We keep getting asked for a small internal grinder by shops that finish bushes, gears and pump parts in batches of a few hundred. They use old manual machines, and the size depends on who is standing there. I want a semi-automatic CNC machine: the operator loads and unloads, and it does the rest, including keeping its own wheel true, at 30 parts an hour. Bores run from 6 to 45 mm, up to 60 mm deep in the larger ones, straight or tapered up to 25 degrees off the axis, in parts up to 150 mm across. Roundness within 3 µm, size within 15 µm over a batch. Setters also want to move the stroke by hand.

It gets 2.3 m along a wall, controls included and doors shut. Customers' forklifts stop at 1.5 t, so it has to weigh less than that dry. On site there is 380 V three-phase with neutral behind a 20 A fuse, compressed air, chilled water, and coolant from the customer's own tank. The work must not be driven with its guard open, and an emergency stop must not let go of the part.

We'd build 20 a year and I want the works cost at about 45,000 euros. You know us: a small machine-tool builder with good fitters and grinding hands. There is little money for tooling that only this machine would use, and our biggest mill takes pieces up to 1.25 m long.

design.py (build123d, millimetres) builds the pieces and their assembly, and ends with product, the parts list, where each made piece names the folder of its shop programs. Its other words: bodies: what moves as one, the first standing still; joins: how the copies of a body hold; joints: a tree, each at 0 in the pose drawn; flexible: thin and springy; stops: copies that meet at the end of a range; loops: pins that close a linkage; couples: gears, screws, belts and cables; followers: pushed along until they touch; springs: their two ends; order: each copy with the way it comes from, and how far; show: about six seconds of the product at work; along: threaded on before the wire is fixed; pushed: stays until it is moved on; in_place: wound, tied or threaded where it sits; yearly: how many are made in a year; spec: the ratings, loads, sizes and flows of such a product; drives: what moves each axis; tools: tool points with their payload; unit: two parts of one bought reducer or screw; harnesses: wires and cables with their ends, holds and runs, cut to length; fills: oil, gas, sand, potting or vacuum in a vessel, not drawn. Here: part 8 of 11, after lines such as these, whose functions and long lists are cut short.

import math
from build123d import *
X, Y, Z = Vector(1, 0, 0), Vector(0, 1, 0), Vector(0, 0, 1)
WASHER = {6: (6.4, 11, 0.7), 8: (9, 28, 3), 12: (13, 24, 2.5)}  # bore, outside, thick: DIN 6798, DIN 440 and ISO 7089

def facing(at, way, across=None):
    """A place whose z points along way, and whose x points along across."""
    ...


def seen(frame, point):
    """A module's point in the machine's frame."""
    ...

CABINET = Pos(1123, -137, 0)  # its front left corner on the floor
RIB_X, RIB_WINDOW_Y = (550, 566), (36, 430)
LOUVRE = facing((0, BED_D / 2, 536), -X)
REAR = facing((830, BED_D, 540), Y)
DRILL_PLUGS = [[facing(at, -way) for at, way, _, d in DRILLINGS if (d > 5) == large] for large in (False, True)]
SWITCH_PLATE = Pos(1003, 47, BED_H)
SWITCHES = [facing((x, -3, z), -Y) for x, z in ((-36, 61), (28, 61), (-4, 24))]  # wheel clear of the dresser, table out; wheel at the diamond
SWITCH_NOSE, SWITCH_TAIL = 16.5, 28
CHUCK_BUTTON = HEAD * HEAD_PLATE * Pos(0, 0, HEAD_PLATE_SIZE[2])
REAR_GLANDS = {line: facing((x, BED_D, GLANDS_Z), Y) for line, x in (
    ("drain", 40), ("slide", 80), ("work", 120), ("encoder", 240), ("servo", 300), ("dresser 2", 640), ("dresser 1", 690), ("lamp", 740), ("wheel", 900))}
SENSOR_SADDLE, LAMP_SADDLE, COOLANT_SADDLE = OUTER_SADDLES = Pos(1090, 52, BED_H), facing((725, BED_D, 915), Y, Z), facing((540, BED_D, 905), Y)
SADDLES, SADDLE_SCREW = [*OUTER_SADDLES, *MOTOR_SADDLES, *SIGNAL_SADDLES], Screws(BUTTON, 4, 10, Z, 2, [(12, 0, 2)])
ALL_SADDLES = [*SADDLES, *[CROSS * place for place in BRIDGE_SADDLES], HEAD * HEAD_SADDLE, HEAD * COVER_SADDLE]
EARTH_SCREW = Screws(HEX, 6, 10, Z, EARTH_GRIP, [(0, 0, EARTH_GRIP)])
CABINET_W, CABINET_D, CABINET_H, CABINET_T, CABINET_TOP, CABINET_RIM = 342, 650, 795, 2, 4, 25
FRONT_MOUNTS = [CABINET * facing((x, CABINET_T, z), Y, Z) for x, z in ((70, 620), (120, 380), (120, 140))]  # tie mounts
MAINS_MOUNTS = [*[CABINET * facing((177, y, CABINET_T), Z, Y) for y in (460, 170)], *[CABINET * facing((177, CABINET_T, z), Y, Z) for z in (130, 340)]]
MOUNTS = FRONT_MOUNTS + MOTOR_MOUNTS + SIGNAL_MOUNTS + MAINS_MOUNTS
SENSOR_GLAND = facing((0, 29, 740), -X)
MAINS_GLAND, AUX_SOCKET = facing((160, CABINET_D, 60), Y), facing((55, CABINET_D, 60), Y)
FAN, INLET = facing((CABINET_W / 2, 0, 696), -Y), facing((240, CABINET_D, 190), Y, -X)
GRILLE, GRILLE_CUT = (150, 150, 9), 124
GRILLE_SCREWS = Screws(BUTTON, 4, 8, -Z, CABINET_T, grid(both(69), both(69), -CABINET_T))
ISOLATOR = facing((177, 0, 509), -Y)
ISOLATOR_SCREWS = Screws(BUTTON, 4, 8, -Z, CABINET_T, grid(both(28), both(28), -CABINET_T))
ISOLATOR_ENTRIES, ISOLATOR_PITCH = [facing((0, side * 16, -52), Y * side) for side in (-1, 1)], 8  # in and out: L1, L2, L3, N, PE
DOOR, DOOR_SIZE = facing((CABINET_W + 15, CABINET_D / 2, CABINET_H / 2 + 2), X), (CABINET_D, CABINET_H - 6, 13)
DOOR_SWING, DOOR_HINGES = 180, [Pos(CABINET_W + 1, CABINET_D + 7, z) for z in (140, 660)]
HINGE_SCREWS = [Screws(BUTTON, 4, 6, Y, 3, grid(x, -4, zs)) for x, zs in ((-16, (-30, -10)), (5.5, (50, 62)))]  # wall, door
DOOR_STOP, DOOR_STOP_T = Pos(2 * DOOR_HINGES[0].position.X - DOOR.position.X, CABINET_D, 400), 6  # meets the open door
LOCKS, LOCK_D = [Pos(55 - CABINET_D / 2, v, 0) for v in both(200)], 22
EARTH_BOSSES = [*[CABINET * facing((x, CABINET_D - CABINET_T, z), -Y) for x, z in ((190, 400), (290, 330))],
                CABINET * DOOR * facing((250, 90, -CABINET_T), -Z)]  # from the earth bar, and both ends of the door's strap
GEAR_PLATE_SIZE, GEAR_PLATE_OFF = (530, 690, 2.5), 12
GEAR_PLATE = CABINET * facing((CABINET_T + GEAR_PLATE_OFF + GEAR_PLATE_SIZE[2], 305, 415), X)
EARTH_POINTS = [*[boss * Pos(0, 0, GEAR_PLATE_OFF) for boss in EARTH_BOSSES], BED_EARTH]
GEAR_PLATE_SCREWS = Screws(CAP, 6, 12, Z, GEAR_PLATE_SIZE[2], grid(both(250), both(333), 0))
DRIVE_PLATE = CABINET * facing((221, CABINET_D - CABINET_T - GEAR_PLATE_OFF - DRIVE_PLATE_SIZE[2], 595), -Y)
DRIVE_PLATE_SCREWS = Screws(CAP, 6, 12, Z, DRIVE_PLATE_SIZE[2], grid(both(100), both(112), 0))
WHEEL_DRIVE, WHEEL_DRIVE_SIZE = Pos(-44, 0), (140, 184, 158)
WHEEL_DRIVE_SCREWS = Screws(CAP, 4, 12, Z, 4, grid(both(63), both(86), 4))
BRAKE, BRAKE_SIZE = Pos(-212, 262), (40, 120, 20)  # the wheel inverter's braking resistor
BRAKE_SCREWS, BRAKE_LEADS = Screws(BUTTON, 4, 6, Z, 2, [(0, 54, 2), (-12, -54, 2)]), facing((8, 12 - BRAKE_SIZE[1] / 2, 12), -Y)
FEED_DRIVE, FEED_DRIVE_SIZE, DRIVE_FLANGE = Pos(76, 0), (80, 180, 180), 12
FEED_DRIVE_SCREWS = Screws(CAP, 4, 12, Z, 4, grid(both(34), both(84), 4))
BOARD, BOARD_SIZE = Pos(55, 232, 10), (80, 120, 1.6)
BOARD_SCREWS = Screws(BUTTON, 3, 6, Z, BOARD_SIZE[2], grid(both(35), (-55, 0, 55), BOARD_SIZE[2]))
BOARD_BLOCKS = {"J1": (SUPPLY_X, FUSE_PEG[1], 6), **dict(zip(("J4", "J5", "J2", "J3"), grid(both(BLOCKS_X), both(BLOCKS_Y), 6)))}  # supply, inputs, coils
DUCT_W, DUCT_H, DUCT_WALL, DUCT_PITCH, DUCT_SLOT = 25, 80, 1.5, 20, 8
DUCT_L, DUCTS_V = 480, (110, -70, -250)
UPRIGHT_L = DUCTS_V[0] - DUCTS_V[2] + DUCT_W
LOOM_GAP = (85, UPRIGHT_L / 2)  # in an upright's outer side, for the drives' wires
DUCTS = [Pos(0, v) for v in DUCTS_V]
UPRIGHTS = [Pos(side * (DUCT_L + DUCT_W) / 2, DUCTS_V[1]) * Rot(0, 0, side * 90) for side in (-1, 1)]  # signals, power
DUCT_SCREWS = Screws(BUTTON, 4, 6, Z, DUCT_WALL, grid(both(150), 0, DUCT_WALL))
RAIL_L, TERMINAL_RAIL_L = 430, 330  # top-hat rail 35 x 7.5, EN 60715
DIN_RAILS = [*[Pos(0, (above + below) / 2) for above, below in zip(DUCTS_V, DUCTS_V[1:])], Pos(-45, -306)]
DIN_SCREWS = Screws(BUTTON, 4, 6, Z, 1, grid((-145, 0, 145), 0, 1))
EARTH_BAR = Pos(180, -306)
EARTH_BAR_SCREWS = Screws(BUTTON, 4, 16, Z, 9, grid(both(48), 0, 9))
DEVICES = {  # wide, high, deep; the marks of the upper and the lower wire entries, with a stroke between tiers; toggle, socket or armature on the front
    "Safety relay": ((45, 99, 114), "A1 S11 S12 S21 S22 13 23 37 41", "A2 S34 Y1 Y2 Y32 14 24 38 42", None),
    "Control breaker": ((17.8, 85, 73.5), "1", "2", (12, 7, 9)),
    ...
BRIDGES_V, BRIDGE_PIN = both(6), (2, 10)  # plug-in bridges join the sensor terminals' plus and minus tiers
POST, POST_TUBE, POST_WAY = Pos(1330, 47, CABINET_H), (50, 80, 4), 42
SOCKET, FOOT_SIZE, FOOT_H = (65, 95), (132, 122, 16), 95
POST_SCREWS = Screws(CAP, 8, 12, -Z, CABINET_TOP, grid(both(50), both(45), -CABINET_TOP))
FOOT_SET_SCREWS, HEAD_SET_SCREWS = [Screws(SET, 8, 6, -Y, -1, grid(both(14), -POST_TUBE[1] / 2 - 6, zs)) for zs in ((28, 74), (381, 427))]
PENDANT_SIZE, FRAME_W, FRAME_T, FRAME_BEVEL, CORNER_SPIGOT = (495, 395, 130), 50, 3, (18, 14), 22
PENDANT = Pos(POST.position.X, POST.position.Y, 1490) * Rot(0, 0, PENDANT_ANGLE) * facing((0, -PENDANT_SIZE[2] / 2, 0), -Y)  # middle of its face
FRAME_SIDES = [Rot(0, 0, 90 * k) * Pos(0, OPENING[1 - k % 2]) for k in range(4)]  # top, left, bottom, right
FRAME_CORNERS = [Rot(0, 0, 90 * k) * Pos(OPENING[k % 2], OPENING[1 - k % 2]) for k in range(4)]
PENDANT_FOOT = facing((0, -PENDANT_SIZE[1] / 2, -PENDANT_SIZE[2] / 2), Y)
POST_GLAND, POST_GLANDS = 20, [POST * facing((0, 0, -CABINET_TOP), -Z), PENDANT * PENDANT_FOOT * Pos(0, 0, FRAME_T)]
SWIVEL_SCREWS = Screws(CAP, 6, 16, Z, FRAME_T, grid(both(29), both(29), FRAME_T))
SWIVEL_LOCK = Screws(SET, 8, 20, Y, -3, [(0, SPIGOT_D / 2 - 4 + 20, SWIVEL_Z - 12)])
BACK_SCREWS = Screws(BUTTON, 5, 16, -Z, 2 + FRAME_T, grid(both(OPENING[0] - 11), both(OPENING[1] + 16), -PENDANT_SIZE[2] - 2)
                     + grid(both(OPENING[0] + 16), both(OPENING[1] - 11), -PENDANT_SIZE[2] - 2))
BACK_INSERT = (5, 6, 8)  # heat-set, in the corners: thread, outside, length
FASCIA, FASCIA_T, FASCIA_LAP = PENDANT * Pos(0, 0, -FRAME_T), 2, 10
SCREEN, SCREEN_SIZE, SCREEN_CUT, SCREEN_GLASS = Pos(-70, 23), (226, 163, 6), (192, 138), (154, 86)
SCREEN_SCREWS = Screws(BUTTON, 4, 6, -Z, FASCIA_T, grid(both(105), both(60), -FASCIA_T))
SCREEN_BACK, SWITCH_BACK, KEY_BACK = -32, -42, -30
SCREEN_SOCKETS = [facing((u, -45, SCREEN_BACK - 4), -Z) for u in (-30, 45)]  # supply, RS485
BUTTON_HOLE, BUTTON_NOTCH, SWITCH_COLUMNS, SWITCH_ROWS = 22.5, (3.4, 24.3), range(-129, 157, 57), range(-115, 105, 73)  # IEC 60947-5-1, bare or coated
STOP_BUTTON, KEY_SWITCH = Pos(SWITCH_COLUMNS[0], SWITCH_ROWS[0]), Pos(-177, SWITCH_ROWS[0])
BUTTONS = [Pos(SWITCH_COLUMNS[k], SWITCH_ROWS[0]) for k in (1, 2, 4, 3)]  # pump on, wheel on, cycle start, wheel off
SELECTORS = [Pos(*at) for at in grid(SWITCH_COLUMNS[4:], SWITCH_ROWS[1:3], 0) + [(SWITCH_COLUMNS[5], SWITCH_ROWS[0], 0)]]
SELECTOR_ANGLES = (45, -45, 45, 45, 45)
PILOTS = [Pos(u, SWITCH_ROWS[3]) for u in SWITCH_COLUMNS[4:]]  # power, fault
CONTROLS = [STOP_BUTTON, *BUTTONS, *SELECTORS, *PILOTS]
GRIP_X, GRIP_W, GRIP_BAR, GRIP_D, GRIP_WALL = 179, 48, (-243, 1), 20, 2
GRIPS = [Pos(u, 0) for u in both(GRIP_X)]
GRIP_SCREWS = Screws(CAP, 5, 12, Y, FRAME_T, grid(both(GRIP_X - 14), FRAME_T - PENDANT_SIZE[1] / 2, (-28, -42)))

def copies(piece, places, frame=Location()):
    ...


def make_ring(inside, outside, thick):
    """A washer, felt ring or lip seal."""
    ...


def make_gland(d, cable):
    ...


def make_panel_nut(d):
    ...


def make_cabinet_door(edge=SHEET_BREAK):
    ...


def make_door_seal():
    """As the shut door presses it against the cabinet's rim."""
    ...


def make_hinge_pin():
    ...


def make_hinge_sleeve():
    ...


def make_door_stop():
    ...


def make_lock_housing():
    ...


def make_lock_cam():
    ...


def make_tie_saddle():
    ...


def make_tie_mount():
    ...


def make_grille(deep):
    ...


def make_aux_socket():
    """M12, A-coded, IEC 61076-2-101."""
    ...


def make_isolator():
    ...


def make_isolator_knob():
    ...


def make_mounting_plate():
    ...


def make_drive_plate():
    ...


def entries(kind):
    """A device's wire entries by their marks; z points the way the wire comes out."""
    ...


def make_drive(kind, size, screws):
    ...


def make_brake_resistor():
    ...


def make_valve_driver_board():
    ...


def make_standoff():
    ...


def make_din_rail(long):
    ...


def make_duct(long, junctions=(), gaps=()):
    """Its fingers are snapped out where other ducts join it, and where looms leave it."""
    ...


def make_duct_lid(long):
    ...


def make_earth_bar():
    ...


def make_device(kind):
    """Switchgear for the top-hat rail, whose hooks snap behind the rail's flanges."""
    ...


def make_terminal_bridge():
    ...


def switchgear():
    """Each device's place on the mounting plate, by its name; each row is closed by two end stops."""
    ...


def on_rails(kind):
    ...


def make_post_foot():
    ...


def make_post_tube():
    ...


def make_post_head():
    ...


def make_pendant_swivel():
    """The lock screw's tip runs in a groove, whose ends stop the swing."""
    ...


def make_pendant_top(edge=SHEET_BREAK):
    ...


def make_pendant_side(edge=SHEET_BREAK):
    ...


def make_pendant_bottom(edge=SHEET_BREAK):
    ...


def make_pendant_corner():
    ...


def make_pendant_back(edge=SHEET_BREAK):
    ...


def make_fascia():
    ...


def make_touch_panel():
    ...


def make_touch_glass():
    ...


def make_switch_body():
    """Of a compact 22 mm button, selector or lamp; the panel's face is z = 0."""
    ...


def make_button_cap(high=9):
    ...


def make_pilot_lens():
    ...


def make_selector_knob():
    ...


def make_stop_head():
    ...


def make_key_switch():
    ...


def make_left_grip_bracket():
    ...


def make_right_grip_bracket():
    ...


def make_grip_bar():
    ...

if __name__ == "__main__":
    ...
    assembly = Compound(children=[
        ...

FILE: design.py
        *copies(make_ring(6, 25, GEAR_PLATE_OFF), [seat for screws, frame in ((GEAR_PLATE_SCREWS, GEAR_PLATE), (DRIVE_PLATE_SCREWS, DRIVE_PLATE)) for seat in screws.seats(frame, screws.grip + GEAR_PLATE_OFF)]),  # Plate boss
        *copies(make_ring(6, 25, GEAR_PLATE_OFF), EARTH_BOSSES),  # Earth boss
        *copies(make_ring(*WASHER[6]), EARTH_POINTS),  # Earth lock washer
        *EARTH_SCREW.copies(*EARTH_POINTS),  # Earth screw
        CABINET * DOOR_STOP * make_door_stop(),  # Door stop-1
        CABINET * DOOR * make_cabinet_door(),  # Cabinet door-1
        CABINET * DOOR * make_door_seal(),  # Door seal-1
        *copies(make_hinge_pin(), DOOR_HINGES, CABINET),  # Door hinge pin
        *copies(make_hinge_sleeve(), DOOR_HINGES, CABINET),  # Door hinge sleeve
        *HINGE_SCREWS[0].copies(*[CABINET * place for place in DOOR_HINGES]),  # Button screw M4x6
        *HINGE_SCREWS[1].copies(*[CABINET * place for place in DOOR_HINGES]),  # Button screw M4x6
        *copies(make_lock_housing(), LOCKS, CABINET * DOOR),  # Door lock housing
        *copies(make_lock_cam(), LOCKS, CABINET * DOOR),  # Door lock cam
        *copies(make_panel_nut(LOCK_D), [CABINET * DOOR * place * Pos(0, 0, -CABINET_T - 3) for place in LOCKS]),  # Panel nut M22
        CABINET * FAN * make_grille(62),  # Filter fan-1
        CABINET * INLET * make_grille(18),  # Inlet filter-1
        *GRILLE_SCREWS.copies(CABINET * FAN, CABINET * INLET),  # Button screw M4x8
        CABINET * ISOLATOR * make_isolator(),  # Main isolator-1
        CABINET * ISOLATOR * make_isolator_knob(),  # Isolator knob-1
        *ISOLATOR_SCREWS.copies(CABINET * ISOLATOR),  # Button screw M4x8
        CABINET * SENSOR_GLAND * make_gland(16, 9.6),  # Sensor gland-1
        CABINET * AUX_SOCKET * make_aux_socket(),  # Auxiliary socket-1
        *copies(make_panel_nut(16), [CABINET * place * Pos(0, 0, -CABINET_T - 3) for place in (SENSOR_GLAND, AUX_SOCKET)]),  # Sensor gland nut
        *copies(make_tie_mount(), MOUNTS),  # Tie mount
        *copies(make_tie_saddle(), ALL_SADDLES),  # Tie saddle
        *SADDLE_SCREW.copies(*ALL_SADDLES),  # Button screw M4x10
        CABINET * MAINS_GLAND * make_gland(25, 13),  # Mains gland-1
        CABINET * MAINS_GLAND * Pos(0, 0, -CABINET_T - 3) * make_panel_nut(25),  # Mains gland nut-1
        GEAR_PLATE * make_mounting_plate(),  # Mounting plate-1
        *GEAR_PLATE_SCREWS.copies(GEAR_PLATE),  # Cap screw M6x12
        DRIVE_PLATE * make_drive_plate(),  # Drive plate-1
        *DRIVE_PLATE_SCREWS.copies(DRIVE_PLATE),  # Cap screw M6x12
        DRIVE_PLATE * WHEEL_DRIVE * make_drive("Wheel inverter", WHEEL_DRIVE_SIZE, WHEEL_DRIVE_SCREWS),  # Wheel inverter-1
        *WHEEL_DRIVE_SCREWS.copies(DRIVE_PLATE * WHEEL_DRIVE),  # Cap screw M4x12
        GEAR_PLATE * BRAKE * make_brake_resistor(),  # Brake resistor-1
        *BRAKE_SCREWS.copies(GEAR_PLATE * BRAKE),  # Button screw M4x6
        DRIVE_PLATE * FEED_DRIVE * make_drive("Servo drive", FEED_DRIVE_SIZE, FEED_DRIVE_SCREWS),  # Servo drive-1
        *FEED_DRIVE_SCREWS.copies(DRIVE_PLATE * FEED_DRIVE),  # Cap screw M4x12
        GEAR_PLATE * BOARD * make_valve_driver_board(),  # Valve driver board-1
        *copies(make_standoff(), BOARD_SCREWS.seats(GEAR_PLATE * BOARD, BOARD_SIZE[2])),  # Board standoff
        *BOARD_SCREWS.copies(GEAR_PLATE * BOARD),  # Board screw
        *copies(make_din_rail(RAIL_L), DIN_RAILS[:2], GEAR_PLATE),  # DIN rail
        GEAR_PLATE * DIN_RAILS[2] * make_din_rail(TERMINAL_RAIL_L),  # Terminal rail-1
        *DIN_SCREWS.copies(*[GEAR_PLATE * place for place in DIN_RAILS]),  # Button screw M4x6

        *copies(make_duct(DUCT_L), DUCTS, GEAR_PLATE),  # Wiring duct
        *copies(make_duct_lid(DUCT_L), DUCTS, GEAR_PLATE),  # Wiring duct lid
        *copies(make_duct(UPRIGHT_L, [v - DUCTS_V[1] for v in DUCTS_V], [LOOM_GAP]), UPRIGHTS, GEAR_PLATE),  # Upright duct
        *copies(make_duct_lid(UPRIGHT_L), UPRIGHTS, GEAR_PLATE),  # Upright duct lid
        *DUCT_SCREWS.copies(*[GEAR_PLATE * duct for duct in DUCTS + UPRIGHTS]),  # Button screw M4x6
        GEAR_PLATE * EARTH_BAR * make_earth_bar(),  # Earth bar-1
        *EARTH_BAR_SCREWS.copies(GEAR_PLATE * EARTH_BAR),  # Button screw M4x16
        *copies(make_device("Breaker"), on_rails("Breaker")),  # Breaker
        *copies(make_device("Motor switch"), on_rails("Motor switch")),  # Motor switch
        *copies(make_device("Control breaker"), on_rails("Control breaker")),  # Control breaker
        *copies(make_device("Supply"), on_rails("Supply")),  # Supply
        *copies(make_device("Controller"), on_rails("Controller")),  # Controller
        *copies(make_device("Inputs"), on_rails("Inputs")),  # Inputs
        *copies(make_device("Safety relay"), on_rails("Safety relay")),  # Safety relay
        *copies(make_device("Contactor"), on_rails("Contactor")),  # Contactor
        *copies(make_device("Terminal"), on_rails("Terminal")),  # Terminal
        *copies(make_device("Earth terminal"), on_rails("Earth terminal")),  # Earth terminal
        *copies(make_device("Sensor terminal"), on_rails("Sensor terminal")),  # Sensor terminal
        *copies(make_device("End stop"), on_rails("End stop")),  # End stop
        *copies(make_terminal_bridge(), [on_rails("Sensor terminal")[6] * Pos(0, v, DEVICES["Sensor terminal"][0][2]) for v in BRIDGES_V]),  # Terminal bridge
        POST * make_post_foot(),  # Post foot-1
        *POST_SCREWS.copies(POST),  # Post foot screw
        POST * Pos(0, 0, FOOT_SIZE[2]) * make_post_tube(),  # Post tube-1
        POST * make_post_head(),  # Post head-1
        *copies(FOOT_SET_SCREWS.piece(), FOOT_SET_SCREWS.seats(POST) + HEAD_SET_SCREWS.seats(POST)),  # Set screw M8x6
        *SWIVEL_LOCK.copies(POST),  # Pendant lock screw
        *copies(make_gland(POST_GLAND, 12.5), POST_GLANDS),  # Post gland
        *copies(make_panel_nut(POST_GLAND), [place * Pos(0, 0, -wall - 3) for place, wall in zip(POST_GLANDS, (CABINET_TOP, FRAME_T))]),  # Post gland nut
        PENDANT * PENDANT_FOOT * make_pendant_swivel(),  # Pendant swivel-1
        *SWIVEL_SCREWS.copies(PENDANT * PENDANT_FOOT),  # Cap screw M6x16
        PENDANT * FRAME_SIDES[0] * make_pendant_top(),  # Pendant top-1
        *copies(make_pendant_side(), FRAME_SIDES[1::2], PENDANT),  # Pendant side
        PENDANT * FRAME_SIDES[2] * make_pendant_bottom(),  # Pendant bottom-1
        *copies(make_pendant_corner(), FRAME_CORNERS, PENDANT),  # Pendant corner
        PENDANT * Pos(0, 0, -PENDANT_SIZE[2] - 2) * make_pendant_back(),  # Pendant back-1
        *BACK_SCREWS.copies(PENDANT),  # Button screw M5x16
        *copies(make_ring(*BACK_INSERT[:2], -BACK_INSERT[2]), BACK_SCREWS.seats(PENDANT, BACK_SCREWS.grip)),  # Corner insert
        FASCIA * make_fascia(),  # Fascia-1
        FASCIA * SCREEN * make_touch_panel(),  # Touch panel-1
        FASCIA * SCREEN * Pos(0, 0, SCREEN_SIZE[2] - 2) * make_touch_glass(),  # Touch panel glass-1
        *SCREEN_SCREWS.copies(FASCIA * SCREEN),  # Button screw M4x6
        *copies(make_switch_body(), BUTTONS, FASCIA),  # Push button
        *copies(make_button_cap(), [CHUCK_BUTTON, *[FASCIA * place for place in BUTTONS[:3]]]),  # Green button cap
        FASCIA * BUTTONS[3] * make_button_cap(),  # Red button cap-1
        *copies(make_switch_body(), SELECTORS, FASCIA),  # Selector switch
        *copies(make_selector_knob(), [FASCIA * place * Rot(0, 0, angle) for place, angle in zip(SELECTORS, SELECTOR_ANGLES)]),  # Selector knob
        *copies(make_switch_body(), PILOTS, FASCIA),  # Pilot lamp
        FASCIA * PILOTS[0] * make_pilot_lens(),  # White lens-1
        FASCIA * PILOTS[1] * make_pilot_lens(),  # Orange lens-1
        FASCIA * STOP_BUTTON * make_switch_body(),  # Emergency stop-1
        FASCIA * STOP_BUTTON * make_stop_head(),  # Emergency stop head-1
        *copies(make_panel_nut(22), [place * Pos(0, 0, -FASCIA_T - 3) for place in (CHUCK_BUTTON, *[FASCIA * place for place in CONTROLS])]),  # Panel nut M22
        FASCIA * KEY_SWITCH * make_key_switch(),  # Key switch-1
        FASCIA * KEY_SWITCH * Pos(0, 0, -FASCIA_T - 3) * make_panel_nut(16),  # Key switch nut-1
        PENDANT * GRIPS[0] * make_left_grip_bracket(),  # Left grip bracket-1
        PENDANT * GRIPS[1] * make_right_grip_bracket(),  # Right grip bracket-1
        PENDANT * Pos(0, *GRIP_BAR) * make_grip_bar(),  # Grip bar-1
        *GRIP_SCREWS.copies(PENDANT),  # Cap screw M5x12
    ])


# ---- The product
SHARED_PARTS = {  # like standard parts are one piece: the joints that take its copies in turn, and how many
    "Cap screw M4x12": {"Work rear cap screw": 4, "Nose cap screw": 3, "Drive mounting screw": 8},
    "Cap screw M5x12": {"Limit bracket screw": 4, "Sensor plate screw": 2, "Oil mist unit screw": 2, "Grip screw": 4},
    "Cap screw M5x16": {"Lever base screw": 3, "Align plate screw": 4, "Nose housing screw": 6, "Arm clamp screw": 1, "Lamp screw": 4},
    "Cap screw M5x25": {"Dial housing screw": 3, "Distributor screw": 2},
    "Cap screw M5x50": {"Valve screw": 8, "Rack screw": 3},
    "Cap screw M6x12": {"Strip screw": 3, "Mounting plate screw": 4, "Drive plate screw": 4},
    "Cap screw M6x16": {"Front panel screw": 6, "Filter screw": 4, "Switch plate screw": 2, "Workhead lid screw": 4, "Pendant swivel screw": 4},
    "Cap screw M6x20": {"Dress dog screw": 1, "Ball nut screw": 6, "Chuck plate screw": 3},
    "Cap screw M6x25": {"Bell housing screw": 4, "Fixed rail screw": 6},
    "Cap screw M6x30": {"Indicator block screw": 2, "Work front cap screw": 4, "Belt cover screw": 4},
    "Cap screw M6x40": {"Drip tray screw": 2, "Service block screw": 2},
    "Cap screw M8x20": {"Valve block screw": 8, "Servo screw": 4, "Visor stop screw": 1},
    "Cap screw M8x30": {"Pump plate screw": 4, "Servo flange screw": 4, "Dresser post screw": 4, "Cabinet screw": 4},
    "Cap screw M8x35": {"Dog screw": 4, "Slide screw": 10},
    "Cap screw M8x55": {"Rod bracket screw": 2, "Wheelhead clamp screw": 6},
    "Button screw M4x6": {"Hinge screw": 8, "Brake resistor screw": 2, "Switchgear screw": 19, "Touch panel screw": 4},
    "Button screw M4x8": {"Button plate screw": 4, "Cabinet wall screw": 12},
    "Button screw M4x10": {"Dresser cap screw": 3, "Tie saddle screw": 17},
    "Button screw M4x16": {"Level gauge screw": 6, "Earth bar screw": 2},
    "Button screw M5x10": {"Trough lid screw": 2, "Slide cover screw": 4, "Keeper screw": 4},
    "Button screw M5x12": {"Table cover screw": 7, "Way wiper screw": 8},
    "Button screw M5x16": {"Leaf rail screw": 4, "Pendant back screw": 8},
    "Button screw M6x12": {"Bed cover screw": 10, "Guard screw": 8, "Cylinder stay screw": 2, "Chuck guard screw": 4, "Slop can screw": 2},
    "Hexagon bolt M8x20": {"Pump motor bolt": 4, "Pulley bolt": 1},
    "Set screw M6x16": {"Dial set screw": 1, "Preload screw": 3},
    "Set screw M8x6": {"Access plug": 3, "Post set screw": 8},
    "Nut M6": {"Tie rod nut": 8, "Dresser stop nut": 1},
    "Nut M12": {"Rod nut": 1, "Swivel nut": 2},
    "Panel nut M22": {"Door lock nut": 2, "Switch nut": 13},
    "Sealing plug M8": {"Way oil plug": 1, "Small manifold plug": len(DRILL_PLUGS[0])},
    "Stem O-ring": {"Way oil O-ring": 1, "Lever O-ring": 1},
    "Oil tube fitting": {"Way fitting": 3, "Guide oil fitting": 2},
    "Hydraulic fitting": {"Manifold fitting": 6, "Cylinder fitting": 4},
    "Large hydraulic fitting": {"Pump fitting": 1, "Feed fitting": 2}}


def each(name, n):
    """The first copies of a piece, or of a joint's share of a standard part."""
    piece, shares = next((item for item in SHARED_PARTS.items() if name in item[1]), (name, {name: n}))
    first = sum(list(shares.values())[:list(shares).index(name)])
    return [f"{piece}-{first + k + 1}" for k in range(n)]


def one(name, k=1):
    return each(name, k)[-1]


def xyz(vector):
    return [round(value, 4) + 0.0 for value in Vector(vector)]


def male(d, pitch, start, end, axis=Z, at=(0, 0, 0)):
    return {"male": True, "d": d, "pitch": pitch, "from": xyz(Vector(at) + axis * start), "to": xyz(Vector(at) + axis * end)}


def female(*sizes):
    return {**male(*sizes), "male": False}


def put(names, way, travel=60):
    return {"put": names, "from": xyz(way), "travel": travel}


def lead(names, *moves):
    return {"put": names, "path": [xyz(move) for move in moves]}


def through_window(name, place):
    """The step that brings a small piece into the empty bed, by the window of its room."""
    near, window = Vector(seen(place, (0, 0, 40))), LOUVRE if place.position.X < RIB_X[0] else REAR
    return lead([name], near - place.position, Vector(seen(window, (0, 0, -100))) - near, window.z_axis.direction * 160)


def joint(name, kind, on, place, axis, span=None, **more):
    """The joint that moves the body of the same name."""
    return {"name": name, "type": kind, "on": on, "moves": name, "at": xyz(place.position), "axis": xyz(axis), **({"range": list(span)} if span else {}), **more}


def end(on, by, place, **more):
    """A harness's end, which leaves along the place's z."""
    return {"on": on, "by": by, "at": xyz(place.position), "out": xyz(place.z_axis.direction), **more}


def motor_gland(size):
    return facing((size["box"][0], 67, size["box"][1] - 28), Y)


def drive_terminals(size, u):
    return facing((u, 40 - size[1] / 2, size[2] - 22), -Y)


def entry(pin):
    """Where a pin such as "Breaker-1:2" lies on the mounting plate."""
    copy, mark = pin.split(":")
    return GEAR[copy] * entries(copy.rpartition("-")[0])[mark]


def ferrules(*pins, aside=0):
    """One end for wires that go into neighbouring entries; its own pins count from 1."""
    places = [GEAR_PLATE * entry(pin) for pin in pins]
    middle = facing(sum((place.position for place in places), Vector()) / len(pins) + Y * aside, places[0].z_axis.direction)
    return end(pins[len(pins) // 2].split(":")[0], "ferrule", middle, pins={str(k): xyz(place.position) for k, place in enumerate(places, 1)})


def terminals(first, last):
    """The field side of these terminals."""
    return [f"Terminal-{k}:2" for k in range(first, last + 1)]


def sensor_terminal(net, marks=("+2", "-2", "2")):
    """The field side of the terminal that takes this signal: plus, minus, signal."""
    return [f"Sensor terminal-{SENSOR_NETS.index(net) + 1}:{mark}" for mark in marks]


def ring(k, out):
    """The ring lug under earth screw k."""
    place = EARTH_POINTS[k - 1] * Pos(0, 0, WASHER[6][2])
    return {"on": f"Earth lock washer-{k}", "by": f"ring M{EARTH_SCREW.d}", "at": xyz(place.position), "out": xyz(out), "row": xyz(place.z_axis.direction)}


def tie(place, up):
    """A cable tie on the saddle or mount that stands at this place."""
    name, places = ("Tie mount", MOUNTS) if place in MOUNTS else ("Tie saddle", ALL_SADDLES)
    return {"tie": f"{name}-{places.index(place) + 1}", "at": xyz(seen(place, (0, 0, up))), "along": xyz(place.x_axis.direction)}


def gland(name, place):
    return {"by": name, "at": xyz(seen(place, (0, 0, 7))), "along": xyz(place.z_axis.direction)}


def rear_gland(line):
    return gland(f"Rear gland-{list(REAR_GLANDS).index(line) + 1}", REAR_GLANDS[line])


def fork(at, along):
    return {"at": xyz(at), "along": xyz(along)}


def dressed(places, start, points, finish, radius=9, **more):
    """A run that is bent by hand along the points: as long as that way, less its ferrules and what the bends save."""
    way = [Vector(at) for at in (places[start]["at"], *points, places[finish]["at"])]
    legs = [b - a for a, b in zip(way, way[1:])]
    bends = [math.radians(a.get_angle(b)) for a, b in zip(legs, legs[1:])]
    length = sum(leg.length for leg in legs) - sum(radius * (2 * math.tan(bend / 2) - bend) for bend in bends)
    length -= FERRULE * sum("out" in places[key] for key in (start, finish))
    return {"via": [start, round(length), *map(xyz, points), finish], "dressed": True, **more}


def cable(kind, d, start, finish, *cores, pins="1234567"):
    """Its cores (net, colour, amps) join these pins of the first end to those of the second, from 1 onward."""
    return {"kind": kind, "d": d, "from": start, "to": finish, "cores": [[net, pins[k], str(k + 1), colour, amps] for k, (net, colour, amps) in enumerate(cores)]}


def phases(net, amps):
    return [(f"{net} {phase}", "black", amps) for phase in "UVW"]


def sensor_cable(start, net, **more):
    return cable("3x0.25 sensor cable", 4.3, start, net, ("+24V SENSORS", "brown", 0.03), ("0V", "blue", 0.03), (net, "black", 0.01), **more)


def contact_cable(start, net, **more):
    return cable("2x0.25 flex cable", 4.2, start, net, ("+24V SENSORS", "brown", 0.01), (net, "black", 0.01), **more)


def chained(nets, rename=str):
    """The wires that join each net's pins in turn."""
    return [[net, rename(a), rename(b), size, amps] for net, size, amps, *pins in nets for a, b in zip(pins, pins[1:])]


def bunches(nets):
    """The pins whose wires pass one slot of a duct together: neighbours on one side of a device, as many as the slot takes; a jumper returns by another."""
    wires, squares, sides = chained(nets), {}, {}
    for _, start, finish, size, _ in wires:
        squares |= {pin: squares.get(pin, 0) + WIRE_D[size.split()[0]] ** 2 for pin in (start, finish) if ":" in pin and not pin.startswith(DRIVES)}
    for pin in sorted(squares, key=lambda pin: xyz(entry(pin).position)):
        u, v, _ = entry(pin).position
        device = u // DUCT_PITCH if "terminal" in pin.lower() else pin.split(":")[0]  # terminals take the slot that they face
        side = sides.setdefault((device, round(v / DUCT_PITCH)), [[]])
        bunch, gap = side[-1] + [pin], min(abs(duct - v) for duct in DUCTS_V) - DUCT_W / 2
        spread, across = u - entry(bunch[0]).position.X, BUNDLING * math.sqrt(sum(map(squares.get, bunch)))
        if spread > FAN_OUT * gap or across > DUCT_SLOT or any(start in bunch and finish in bunch for _, start, finish, *_ in wires):
            side.append([])
        side[-1].append(pin)
    return [bunch for side in sides.values() for bunch in side]


def ducted(name, after, upright, depth, nets, others, loom, meets):
    """Wires that lie in the ducts at one depth, where they are gathered at even steps, and change rows in one upright.

    The other ends stand off the rails: each has its way to the top duct. The drives' wires join in a loom, whose way meets a fork in the ducts.
    """
    trunk, names, branches = UPRIGHTS[upright - 1].position.X, {}, dict(others)
    toward = math.copysign(1, trunk)
    last = toward * (DUCT_L / 2 - DUCT_PITCH)
    for pins in bunches(nets):
        names |= {pin: f"{pins[0]}.{k}" for k, pin in enumerate(pins, 1)}
        u, v, w = seen(GEAR_PLATE.inverse(), ferrules(*pins)["at"])
        u, row, w = (u // DUCT_PITCH + 0.5) * DUCT_PITCH, min(DUCTS_V, key=lambda duct: abs(duct - v)), max(w, 2 * DUCT_SLOT)
        branches[pins[0]] = (ferrules(*pins), [(u, row + math.copysign(DUCT_W - 4, v - row), w)] * (abs(v - row) > 1.5 * DUCT_W) + [(u, row, w)])
    ends, runs = {key: branch[0] for key, branch in branches.items()}, []
    holds = {"upright": fork(seen(GEAR_PLATE, (trunk, DUCTS_V[1] - 2 * DUCT_PITCH, depth)), Z)}
    for row, v in enumerate(DUCTS_V, 1):
        joins = {key: way[-1][0] + toward * 1.5 * DUCT_PITCH for key, (_, way) in branches.items() if way[-1][1] == v}
        gathered = {key: last - toward * GATHER * (abs(last - u) // GATHER) for key, u in joins.items()}
        _, *nearer = sorted(gathered.values(), reverse=trunk < 0)
        forks = {u: f"duct {row} fork {k}" for k, u in enumerate(dict.fromkeys(nearer), 1)}
        holds |= {key: fork(seen(GEAR_PLATE, (u, v, depth)), Y) for u, key in forks.items()}
        line = list(forks.values())
        runs += [(key, branches[key][1] + [(u, v, depth)] * (u not in forks), forks.get(gathered[key], line[0]), {}) for key, u in joins.items()]
        runs += [(a, [], b, {"in": f"Wiring duct-{row}"} if b == line[-1] else {}) for a, b in zip(line, line[1:])]  # the last stretch fills it most
        runs.append((line[-1], [(trunk, v, depth)], "upright", {"in": f"Upright duct-{upright}"}))
    holds["loom"] = fork(seen(GEAR_PLATE, loom[0]), X)
    runs.append(("loom", loom[1:], meets, {}))
    for drive in DRIVES:
        pins = [f"{drive}:{mark}" for mark in entries(drive.rpartition("-")[0]) if any(f"{drive}:{mark}" in net for net in nets)]
        names |= {pin: f"{drive}.{k}" for k, pin in enumerate(pins, 1)}
        ends[drive] = {**ferrules(*pins), "after": one("Cabinet wall screw")}
        runs.append((drive, [(*loom[0][:2], seen(GEAR_PLATE.inverse(), ends[drive]["at"])[2])], "loom", {}))
    return {"name": name, "after": after, "ends": ends, "holds": holds, "wires": chained(nets, lambda pin: names.get(pin, pin)),
            "runs": [dressed(ends | holds, a, [seen(GEAR_PLATE, at) for at in way], b, **more) for a, way, b, more in runs]}


def mouth(name, place, out=22):
    """A hose's end on the fitting that stands at this place."""
    return end(name, "fitting", place * Pos(0, 0, out))


def hose(name, kind, after, start, way, finish, colour="black", **holds):
    """A hose or tube, such as "PA hose 6x4", from one mouth to another."""
    return {"name": name, "after": after, "ends": {"from": start, "to": finish}, "holds": holds, "runs": [["from", *way, "to"]],
            "cables": [{"kind": f"{colour} {kind}", "d": float(kind.split()[-1].split("x")[0]), "from": "from", "to": "to"}]}


# ---- The circuit
GEAR, FERRULE, DRIVES = switchgear(), 5, ("Wheel inverter-1", "Servo drive-1")
WIRE_D, BUNDLING = {"0.5": 1.7, "0.75": 2.3, "1.5": 3, "2.5": 3.7, "4": 4.2}, 1.2  # across, by mm2
FAN_OUT, GATHER = 1.3, 5 * DUCT_PITCH  # a bunch's spread for each mm from the duct; the step from breakout to breakout
EARTH_CORE = ("PE", "green-yellow", 0)
SIGNAL, CONTROL, RETURN = "0.5 mm2 blue", "0.75 mm2 blue", "0.75 mm2 white"
SENSOR_NETS = ("WHEEL CLEAR", "TABLE OUT", "AT DIAMOND", "FEED FRONT", "FEED REAR", "CHUCK", "DRESSER UP", "MIST OK", "CHILLER OK",  # inputs 1 to 9
               "STROKE LEFT", "STROKE RIGHT", "CHUCK SHUT", "OIL LEVEL")  # the expansion's inputs 9 to 12
VISOR_NETS = ("+24V SAFE", "VISOR SHUT")  # terminals 23 and 24
STOP_NETS = ("S11", "S12", "S21", "S22")  # terminals 3 to 6
PENDANT_NETS = ("SET-UP", "PUMP ON", "WHEEL ON", "WHEEL OFF", "CYCLE START", "AUTO", "WORK ON", "WORK FAST", "COOLANT ON", "DRESS")  # terminals 8 to 17
PENDANT_SWITCHES = {"Key switch-1": KEY_SWITCH, **{f"Push button-{k}": BUTTONS[k - 1] for k in (1, 2, 4, 3)}, **{f"Selector switch-{k}": SELECTORS[k - 1] for k in (5, 3, 1, 2, 4)}}
BRANCHES = [  # net, wire, amps, protection, and the pins that contactors 1 to 5 feed
    ("INVERTER", "2.5 mm2 black", 11, "Breaker-1", [f"Wheel inverter-1:{mark}" for mark in "RST"]),
    ("SERVO", "2.5 mm2 black", 5, "Breaker-2", [f"Servo drive-1:{mark}" for mark in "RST"]),
    *[(net, "1.5 mm2 black", amps, f"Motor switch-{k}", [f"Terminal-{22 + 3 * k + j}:1" for j in range(3)]) for k, (net, amps) in enumerate((("PUMP", 1.6), ("SLOW", 2), ("FAST", 2)), 1)]]
POWER_NETS = [  # net, wire, amps, and the pins that it joins in turn
    *[(f"L{k}", "4 mm2 black", 16, f"isolator.{k}", *["Control breaker-3:1"] * (k == 1), *[f"{branch[3]}:{2 * k - 1}" for branch in BRANCHES[:3]]) for k in (1, 2, 3)],
    # The work motor is fed through contactor 2 as well as its own
    *[(f"SERVO {phase}", "2.5 mm2 black", 2, f"Servo drive-1:{mark}", f"Motor switch-2:{pole}", f"Motor switch-3:{pole}") for phase, mark, pole in zip("UVW", "RST", (1, 3, 5))],
    *[(f"{net} L{j}", wire, amps, f"{guard}:{2 * j}", f"Contactor-{k}:{2 * j - 1}") for k, (net, wire, amps, guard, _) in enumerate(BRANCHES, 1) for j in (1, 2, 3)],
    *[(f"{net} {'UVW'[j]}", wire, amps, f"Contactor-{k}:{2 * j + 2}", pin) for k, (net, wire, amps, _, pins) in enumerate(BRANCHES, 1) for j, pin in enumerate(pins)],
    ("SUPPLY L", "1.5 mm2 black", 1.3, "Control breaker-3:2", "Supply-1:L"),
    *[(f"BRAKE {k}", "1.5 mm2 black", 4.5, f"resistor.{k}", f"Wheel inverter-1:B{k}") for k in (1, 2)],
    ("N", "1.5 mm2 light blue", 1.3, "isolator.4", "Supply-1:N"),
    *[("PE", f"{size} mm2 green-yellow", 0, f"Earth bar-1:{k}", pin) for k, (size, pin) in enumerate((
        (4, "Earth terminal-2:1"), (1.5, "Controller-1:FE"), (1.5, "Inputs-1:FE"), (1.5, "Supply-1:PE"), (2.5, "Wheel inverter-1:PE"), (2.5, "Servo drive-1:PE"), (4, "isolator.5")), 1)],
    ("PE>0V", "1.5 mm2 green-yellow", 0, "Earth bar-1:8", "Supply-1:-1")]
CONTROL_NETS = [
    *[("+24V", "1.5 mm2 blue", 5, f"Supply-1:+{k}", f"Control breaker-{k}:1") for k in (1, 2)],
    ("+24V CONTROL", CONTROL, 1.5, "Control breaker-1:2", "Safety relay-1:13", "Safety relay-1:A1", "Safety relay-1:37", "Safety relay-1:41", "Wheel inverter-1:RC", "Servo drive-1:RC"),
    ("+24V CONTROL", CONTROL, 2.6, "Control breaker-1:2", "Inputs-1:L+", "Controller-1:L+", "Controller-1:2L+", "Terminal-1:1", "Terminal-18:1", "Terminal-21:1"),
    ("0V", RETURN, 2, "Supply-1:-3", "Safety relay-1:A2", "Inputs-1:1M", "Inputs-1:M", "Controller-1:1M", "Controller-1:M", "Controller-1:2M"),
    ("0V", RETURN, 3, "Supply-1:-3", "Terminal-2:1", "Terminal-19:1", "Inputs-1:2M", "Terminal-22:1", *[f"Contactor-{k}:A2" for k in range(1, 6)]),
    ("0V", RETURN, 0.1, "Supply-1:-2", "Wheel inverter-1:COM", "Servo drive-1:COM"),
    # The stop circuit; it is reset through the break contacts of all five contactors
    *[(net, SIGNAL, 0.05, f"Safety relay-1:{net}", f"Terminal-{k}:1") for k, net in enumerate(STOP_NETS, 3)],
    *[(f"RESET {k}", SIGNAL, 0.05, *pins) for k, pins in enumerate((
        ("Controller-1:Q7", "Contactor-5:32"), ("Contactor-5:31", "Contactor-4:31"), ("Contactor-4:32", "Contactor-3:22"),
        ("Contactor-3:21", "Contactor-2:21"), ("Contactor-2:22", "Contactor-1:22"), ("Contactor-1:21", "Safety relay-1:S34")), 1)],
    ("+24V SAFE", CONTROL, 0.1, "Safety relay-1:14", "Wheel inverter-1:QS", "Servo drive-1:STO"),
    ("+24V SAFE", CONTROL, 1.2, "Safety relay-1:14", "Contactor-2:A1", "Controller-1:3L+", "Inputs-1:2L+", "Terminal-23:1"),
    ("VISOR SHUT", CONTROL, 0.25, "Terminal-24:1", "Controller-1:4L+", "Inputs-1:I13"),  # outputs 9 and 10, for the work motor, are dead while the visor is open
    ("+24V DELAYED", CONTROL, 0.25, "Wheel inverter-1:STO", "Safety relay-1:38", "Contactor-1:A1"),  # the wheel is braked first
    # Motor contactors; slow and fast lock each other out
    ("PUMP RUN", CONTROL, 0.22, "Controller-1:Q8", "Contactor-3:A1"),
    *[net for speed, output, own, other in (("SLOW", 9, 4, 5), ("FAST", 10, 5, 4)) for net in (
        (f"{speed} RUN", CONTROL, 0.22, f"Controller-1:Q{output}", f"Contactor-{other}:21"), (f"{speed} COIL", CONTROL, 0.22, f"Contactor-{other}:22", f"Contactor-{own}:A1"))],
    # Valves
    ("+24V VALVES", "1.5 mm2 blue", 5, "Control breaker-2:2", "Safety relay-1:24"),
    ("+24V", "1.5 mm2 blue", 5, "Safety relay-1:23", "J1.2"),
    ("0V", "1.5 mm2 white", 5, "Supply-1:-2", "J1.1"),
    *[(f"VALVE {k + 1}", SIGNAL, 0.01, f"Inputs-1:Q{k + 1}", f"J{4 + k // 4}.{4 - k % 4}") for k in range(8)],
    # Inputs and the other outputs; the controller limits the sensors' supply to 0.4 A
    ("+24V SENSORS", SIGNAL, 0.25, "Controller-1:S+", "Sensor terminal-1:+1"),
    ("0V", RETURN, 0.25, "Controller-1:S-", "Sensor terminal-1:-1"),
    *[(net, SIGNAL, 0.01, f"Sensor terminal-{k}:1", f"Controller-1:I{k}" if k < 10 else f"Inputs-1:I{k - 1}") for k, net in enumerate(SENSOR_NETS, 1)],
    *[(net, SIGNAL, 0.01, f"Terminal-{k + 8}:1", f"Controller-1:I{k + 13}" if k < 2 else f"Inputs-1:I{k - 1}") for k, net in enumerate(PENDANT_NETS)],
    *[(net, SIGNAL, 0.05, pin, f"Controller-1:{mark}") for net, pin, mark in (
        ("STOPPED", "Safety relay-1:42", "I10"), ("WHEEL READY", "Wheel inverter-1:RA", "I11"), ("FEED READY", "Servo drive-1:RA", "I12"),
        ("WHEEL RUN", "Wheel inverter-1:RUN", "Q4"), ("FAULT", "Terminal-7:1", "Q5"), ("COOLANT", "Terminal-20:1", "Q6"))]]


def board_end(block):
    """Ferrules in a terminal block of the valve driver board."""
    return {"board": "Valve driver board-1", "ref": block, "at": xyz(seen(GEAR_PLATE * BOARD, BOARD_BLOCKS[block]))}


def panel_harnesses():
    """Power and control wires on the mounting plate, and the screened cables to both drives."""
    top, bottom, signals = DUCTS_V[0], DUCTS_V[2], UPRIGHTS[0].position.X
    switch = CABINET * ISOLATOR * ISOLATOR_ENTRIES[1]
    u, v, w = seen(GEAR_PLATE.inverse() * switch, (0, 0, 55))
    isolator = {"isolator": (end("Main isolator-1", "ferrule", switch, row=xyz(X), pitch=ISOLATOR_PITCH), [(u, v, w), (-210, v, 32), (-210, top, 32)])}
    bends = {block: seen(BOARD * Pos(*out), BOARD_BLOCKS[block]) for block, out in (("J1", (-5, -30)), ("J4", (-31.5, 0)), ("J5", (-51.5, 0)))}
    board = {block: (board_end(block), [(u, v, w), (u, top, w)]) for block, (u, v, w) in bends.items()}
    u, _, w = seen(BRAKE * BRAKE_LEADS, (0, 0, 0))
    resistor = {"resistor": (end("Brake resistor-1", "lead", GEAR_PLATE * BRAKE * BRAKE_LEADS, row=xyz(Y), pitch=5), [(u, top + 70, w), (-190, top + 40, 16), (-190, top, 16)])}

    power, outside = UPRIGHTS[1].position.X, 287
    power_loom = [(272, 30, 150), (outside, 30, 36), (power, 30, 36), (power, -50, 36)]
    control_loom = [(outside, 47, 115), (outside, 47, 44), (outside, top, 44), (power - 40, top, 52)]

    def screened(name, outputs, drive, marks, slot, depth, riser, *cores):
        """From the controller round the ducts, and out of the top duct's end; its riser (u, foot, head, w) leads down under the drive."""
        pins, (u, foot, head, w) = [f"Controller-1:{mark}" for mark in outputs], riser
        first, _, low = seen(GEAR_PLATE.inverse(), ferrules(*pins)["at"])
        ends = {"controller": ferrules(*pins, aside=slot - first), "drive": ferrules(*[f"{drive}:{mark}" for mark in marks])}
        last, _, high = seen(GEAR_PLATE.inverse(), ends["drive"]["at"])
        way = [(slot, bottom - 8.5, low), (signals, bottom - 8.5, depth), (signals, head, w), (u, head, w), (u, foot, w), (last, foot, high)]
        return {"name": name, "after": one("Cabinet wall screw"), "ends": ends, "runs": [dressed(ends, "controller", [seen(GEAR_PLATE, at) for at in way], "drive", 24)],
                "cables": [cable("2x2x0.25 screened cable", 4.7, "controller", "drive", *cores)]}

    bus = ("D+", "D-", "DG")
    return [ducted("Power wiring", one("Cabinet wall screw"), 2, 20, POWER_NETS, isolator | resistor, power_loom, "upright"),
            ducted("Control wiring", "Board screw-1", 1, 52, CONTROL_NETS, board, control_loom, "duct 1 fork 1"),
            screened("Pulse cable", ("2M", "Q1", "Q2", "Q3"), "Servo drive-1", ("SG", "PUL", "DIR", "ON"), -147.5, 37.5, (317, 66, top + 6, 70),
                     ("0V", "white", 0.03), ("PULSE", "brown", 0.01), ("DIRECTION", "green", 0.01), ("FEED ON", "yellow", 0.01)),
            screened("Wheel speed cable", bus, "Wheel inverter-1", bus, -188, 24, (304, 55, top + 1, 63), ("WHEEL BUS A", "white", 0.01), ("WHEEL BUS B", "brown", 0.01), ("WHEEL BUS GND", "green", 0.01))]


def cabinet_harnesses():
    """The mains cable and the door's earth strap."""
    return [{"name": "Mains", "after": one("Cabinet wall screw"),
             "ends": {"site": {"by": "open", "at": xyz(seen(CABINET * MAINS_GLAND, (0, 0, 130))), "out": xyz(-Y)},
                      "isolator": end("Main isolator-1", "ferrule", CABINET * ISOLATOR * ISOLATOR_ENTRIES[0], row=xyz(X), pitch=ISOLATOR_PITCH)},
             "holds": {"gland": gland("Mains gland-1", CABINET * MAINS_GLAND), **{f"tie {k}": tie(place, 11.5) for k, place in enumerate(MAINS_MOUNTS, 1)}},
             "runs": [["site", 125, "gland", 210, "tie 1", 292, "tie 2", 225, "tie 3", 212, "tie 4", 160, "isolator"]],
             "cables": [cable("5x4 mains cable", 12.6, "site", "isolator", ("L1", "brown", 16), ("L2", "black", 16), ("L3", "grey", 16), ("N", "blue", 1.3), EARTH_CORE)]},
            {"name": "Door strap", "after": each("Hinge screw", 1)[0], "ends": {"wall": ring(2, Z), "door": ring(3, -Z)},
             "runs": [["wall", 270, [1430, 430, 400], "door"]], "wires": [["PE", "wall.1", "door.1", "4 mm2 green-yellow flex"]]}]


def pendant_harness():
    """Up the cabinet's front wall: table sensors, fan, and through the post to the pendant's switches and touch panel."""
    controls = {**PENDANT_SWITCHES, "Emergency stop-1": STOP_BUTTON, **{f"Pilot lamp-{k}": place for k, place in enumerate(PILOTS, 1)}}
    deep, row, column = -85, SWITCH_ROWS[0], sum(SWITCH_COLUMNS[4:]) / 2
    forks = {"foot": (0, row - 25), "left 1": (-40, row), "left 2": (-100, row), "right 1": (20, row), "right 2": (70, row),
             **{f"column {k}": (column, v - 35) for k, v in enumerate(SWITCH_ROWS[1:], 1)}}
    feeds = dict(zip(controls, ("left 2", "left 1", "foot", "right 1", "right 2", "right 2", "column 1", "column 1", "column 2", "column 2", "left 2", "column 3", "column 3")))
    ends = {**{name: end(name, "ferrule", FASCIA * place * facing((0, 0, KEY_BACK if place == KEY_SWITCH else SWITCH_BACK), -Z), row=xyz(Z), pitch=4.5 if place == STOP_BUTTON else 9)
               for name, place in controls.items()},
            **{key: end("Touch panel-1", by, FASCIA * SCREEN * place, row=xyz(ACROSS), fitted_in_place=True)
               for key, by, place in zip(("panel", "panel port"), ("pluggable 5.08 3", "D-sub 9"), SCREEN_SOCKETS)},
            "port": end("Controller-1", "D-sub 9", GEAR_PLATE * GEAR["Controller-1"] * Pos(0, 0, DEVICES["Controller"][0][2] + DEVICES["Controller"][3][2]), row=xyz(Y), fitted_in_place=True),
            "fan": end("Filter fan-1", "spring", CABINET * FAN * facing((0.5 - GRILLE_CUT / 2, -50, -40), -X), row=xyz(Y), pitch=2.5),
            **{f"sensor {k}": end(f"Table sensor-{k}", "lead", SWITCH_PLATE * place * Pos(0, 0, SWITCH_TAIL)) for k, place in enumerate(SWITCHES, 1)},
            "feed": ferrules(*terminals(1, 2), "Earth terminal-1:2"), "stop": ferrules(*terminals(3, 7)), "inputs 1": ferrules(*terminals(8, 12)), "inputs 2": ferrules(*terminals(13, 17)),
            "fan feed": ferrules(*terminals(18, 19)), **{net: ferrules(*sensor_terminal(net)) for net in SENSOR_NETS[:3]}}
    holds = {"saddle": tie(SENSOR_SADDLE, 10), "gland": gland("Sensor gland-1", CABINET * SENSOR_GLAND), **{f"tie {k}": tie(place, 13) for k, place in enumerate(FRONT_MOUNTS, 1)},
             **{f"post {k}": gland(f"Post gland-{k}", place) for k, place in enumerate(POST_GLANDS, 1)},
             **{key: fork(seen(FASCIA, (u, v, deep)), ACROSS if v == row else Z) for key, (u, v) in forks.items()}}
    places = ends | holds
    return {"name": "Pendant and table sensors", "after": "Pendant lock screw-1", "ends": ends, "holds": holds,
            "runs": [["sensor 1", 205, [1000, -22, 1002], [1062, 8, 958], "saddle"], ["sensor 2", 140, [1052, -12, 980], "saddle"], ["sensor 3", 145, [1025, -12, 955], "saddle"],
                     ["saddle", 440, [1150, 50, 925], [1128, 17, 881], [1090, -80, 818], [1048, -104, 765], [1066, -108, 731], "gland", 165, "tie 1"],
                     {"via": ["tie 1", 258, "tie 2", 250, "tie 3"], "cover": "ties"}, ["tie 2", 235, "port"], ["fan", 170, [1200, -105, 690], "tie 1"],
                     *[{"via": ["tie 3", length, key], "cover": "ties"} for key, length in (("feed", 185), ("stop", 210), ("inputs 1", 245), ("inputs 2", 280))],
                     *[["tie 3", length, key] for key, length in zip(("fan feed", *SENSOR_NETS), (305, 315, 320, 330))],
                     {"via": ["tie 1", 350, [1200, -80, 740], [1300, 10, 745], "post 1", 565, "post 2"], "cover": "spiral"},
                     ["post 2", 210, "panel port"], {"via": ["post 2", 230, "panel"], "cover": "ties"},
                     *[dressed(places, a, [seen(FASCIA, (*at, deep)) for at in corner], b) for a, b, *corner in (
                         ("post 2", "foot"), ("foot", "left 1", (0, row)), ("left 1", "left 2"), ("foot", "right 1", (0, row)), ("right 1", "right 2"),
                         ("right 2", "column 1", (column, row)), ("column 1", "column 2"), ("column 2", "column 3"))],
                     *[dressed(places, name, [seen(FASCIA * place, (0, 0, deep + 15))], feeds[name]) for name, place in controls.items()]],
            "wires": chained([("+24V CONTROL", SIGNAL, 0.1, "feed.1", *[f"{name}.1" for name in PENDANT_SWITCHES], "Pilot lamp-1.1"), ("+24V CONTROL", SIGNAL, 0.25, "feed.1", "panel.1"),
                              ("0V", RETURN, 0.3, "feed.2", "panel.2", "Pilot lamp-1.2", "Pilot lamp-2.2"), ("PE", "1.5 mm2 green-yellow", 0, "feed.3", "panel.3"),
                              *[(net, SIGNAL, 0.05, f"stop.{k}", f"Emergency stop-1.{k}") for k, net in enumerate(STOP_NETS, 1)], ("FAULT", SIGNAL, 0.02, "stop.5", "Pilot lamp-2.1"),
                              *[(net, SIGNAL, 0.01, f"inputs {k // 5 + 1}.{k % 5 + 1}", f"{name}.2") for k, (net, name) in enumerate(zip(PENDANT_NETS, PENDANT_SWITCHES))]]),
            "cables": [*[sensor_cable(f"sensor {k}", net) for k, net in enumerate(SENSOR_NETS[:3], 1)],
                       cable("2x0.5 cable", 5, "fan feed", "fan", ("+24V CONTROL", "brown", 0.2), ("0V", "blue", 0.2)),
                       {"kind": "2x2x0.25 screened robot cable", "d": 4.7, "from": "port", "to": "panel port",
                        "cores": [["RS485 A", "8", "8", "white", 0.01], ["RS485 B", "3", "3", "brown", 0.01], ["RS485 GND", "5", "5", "green", 0.01]]}]}
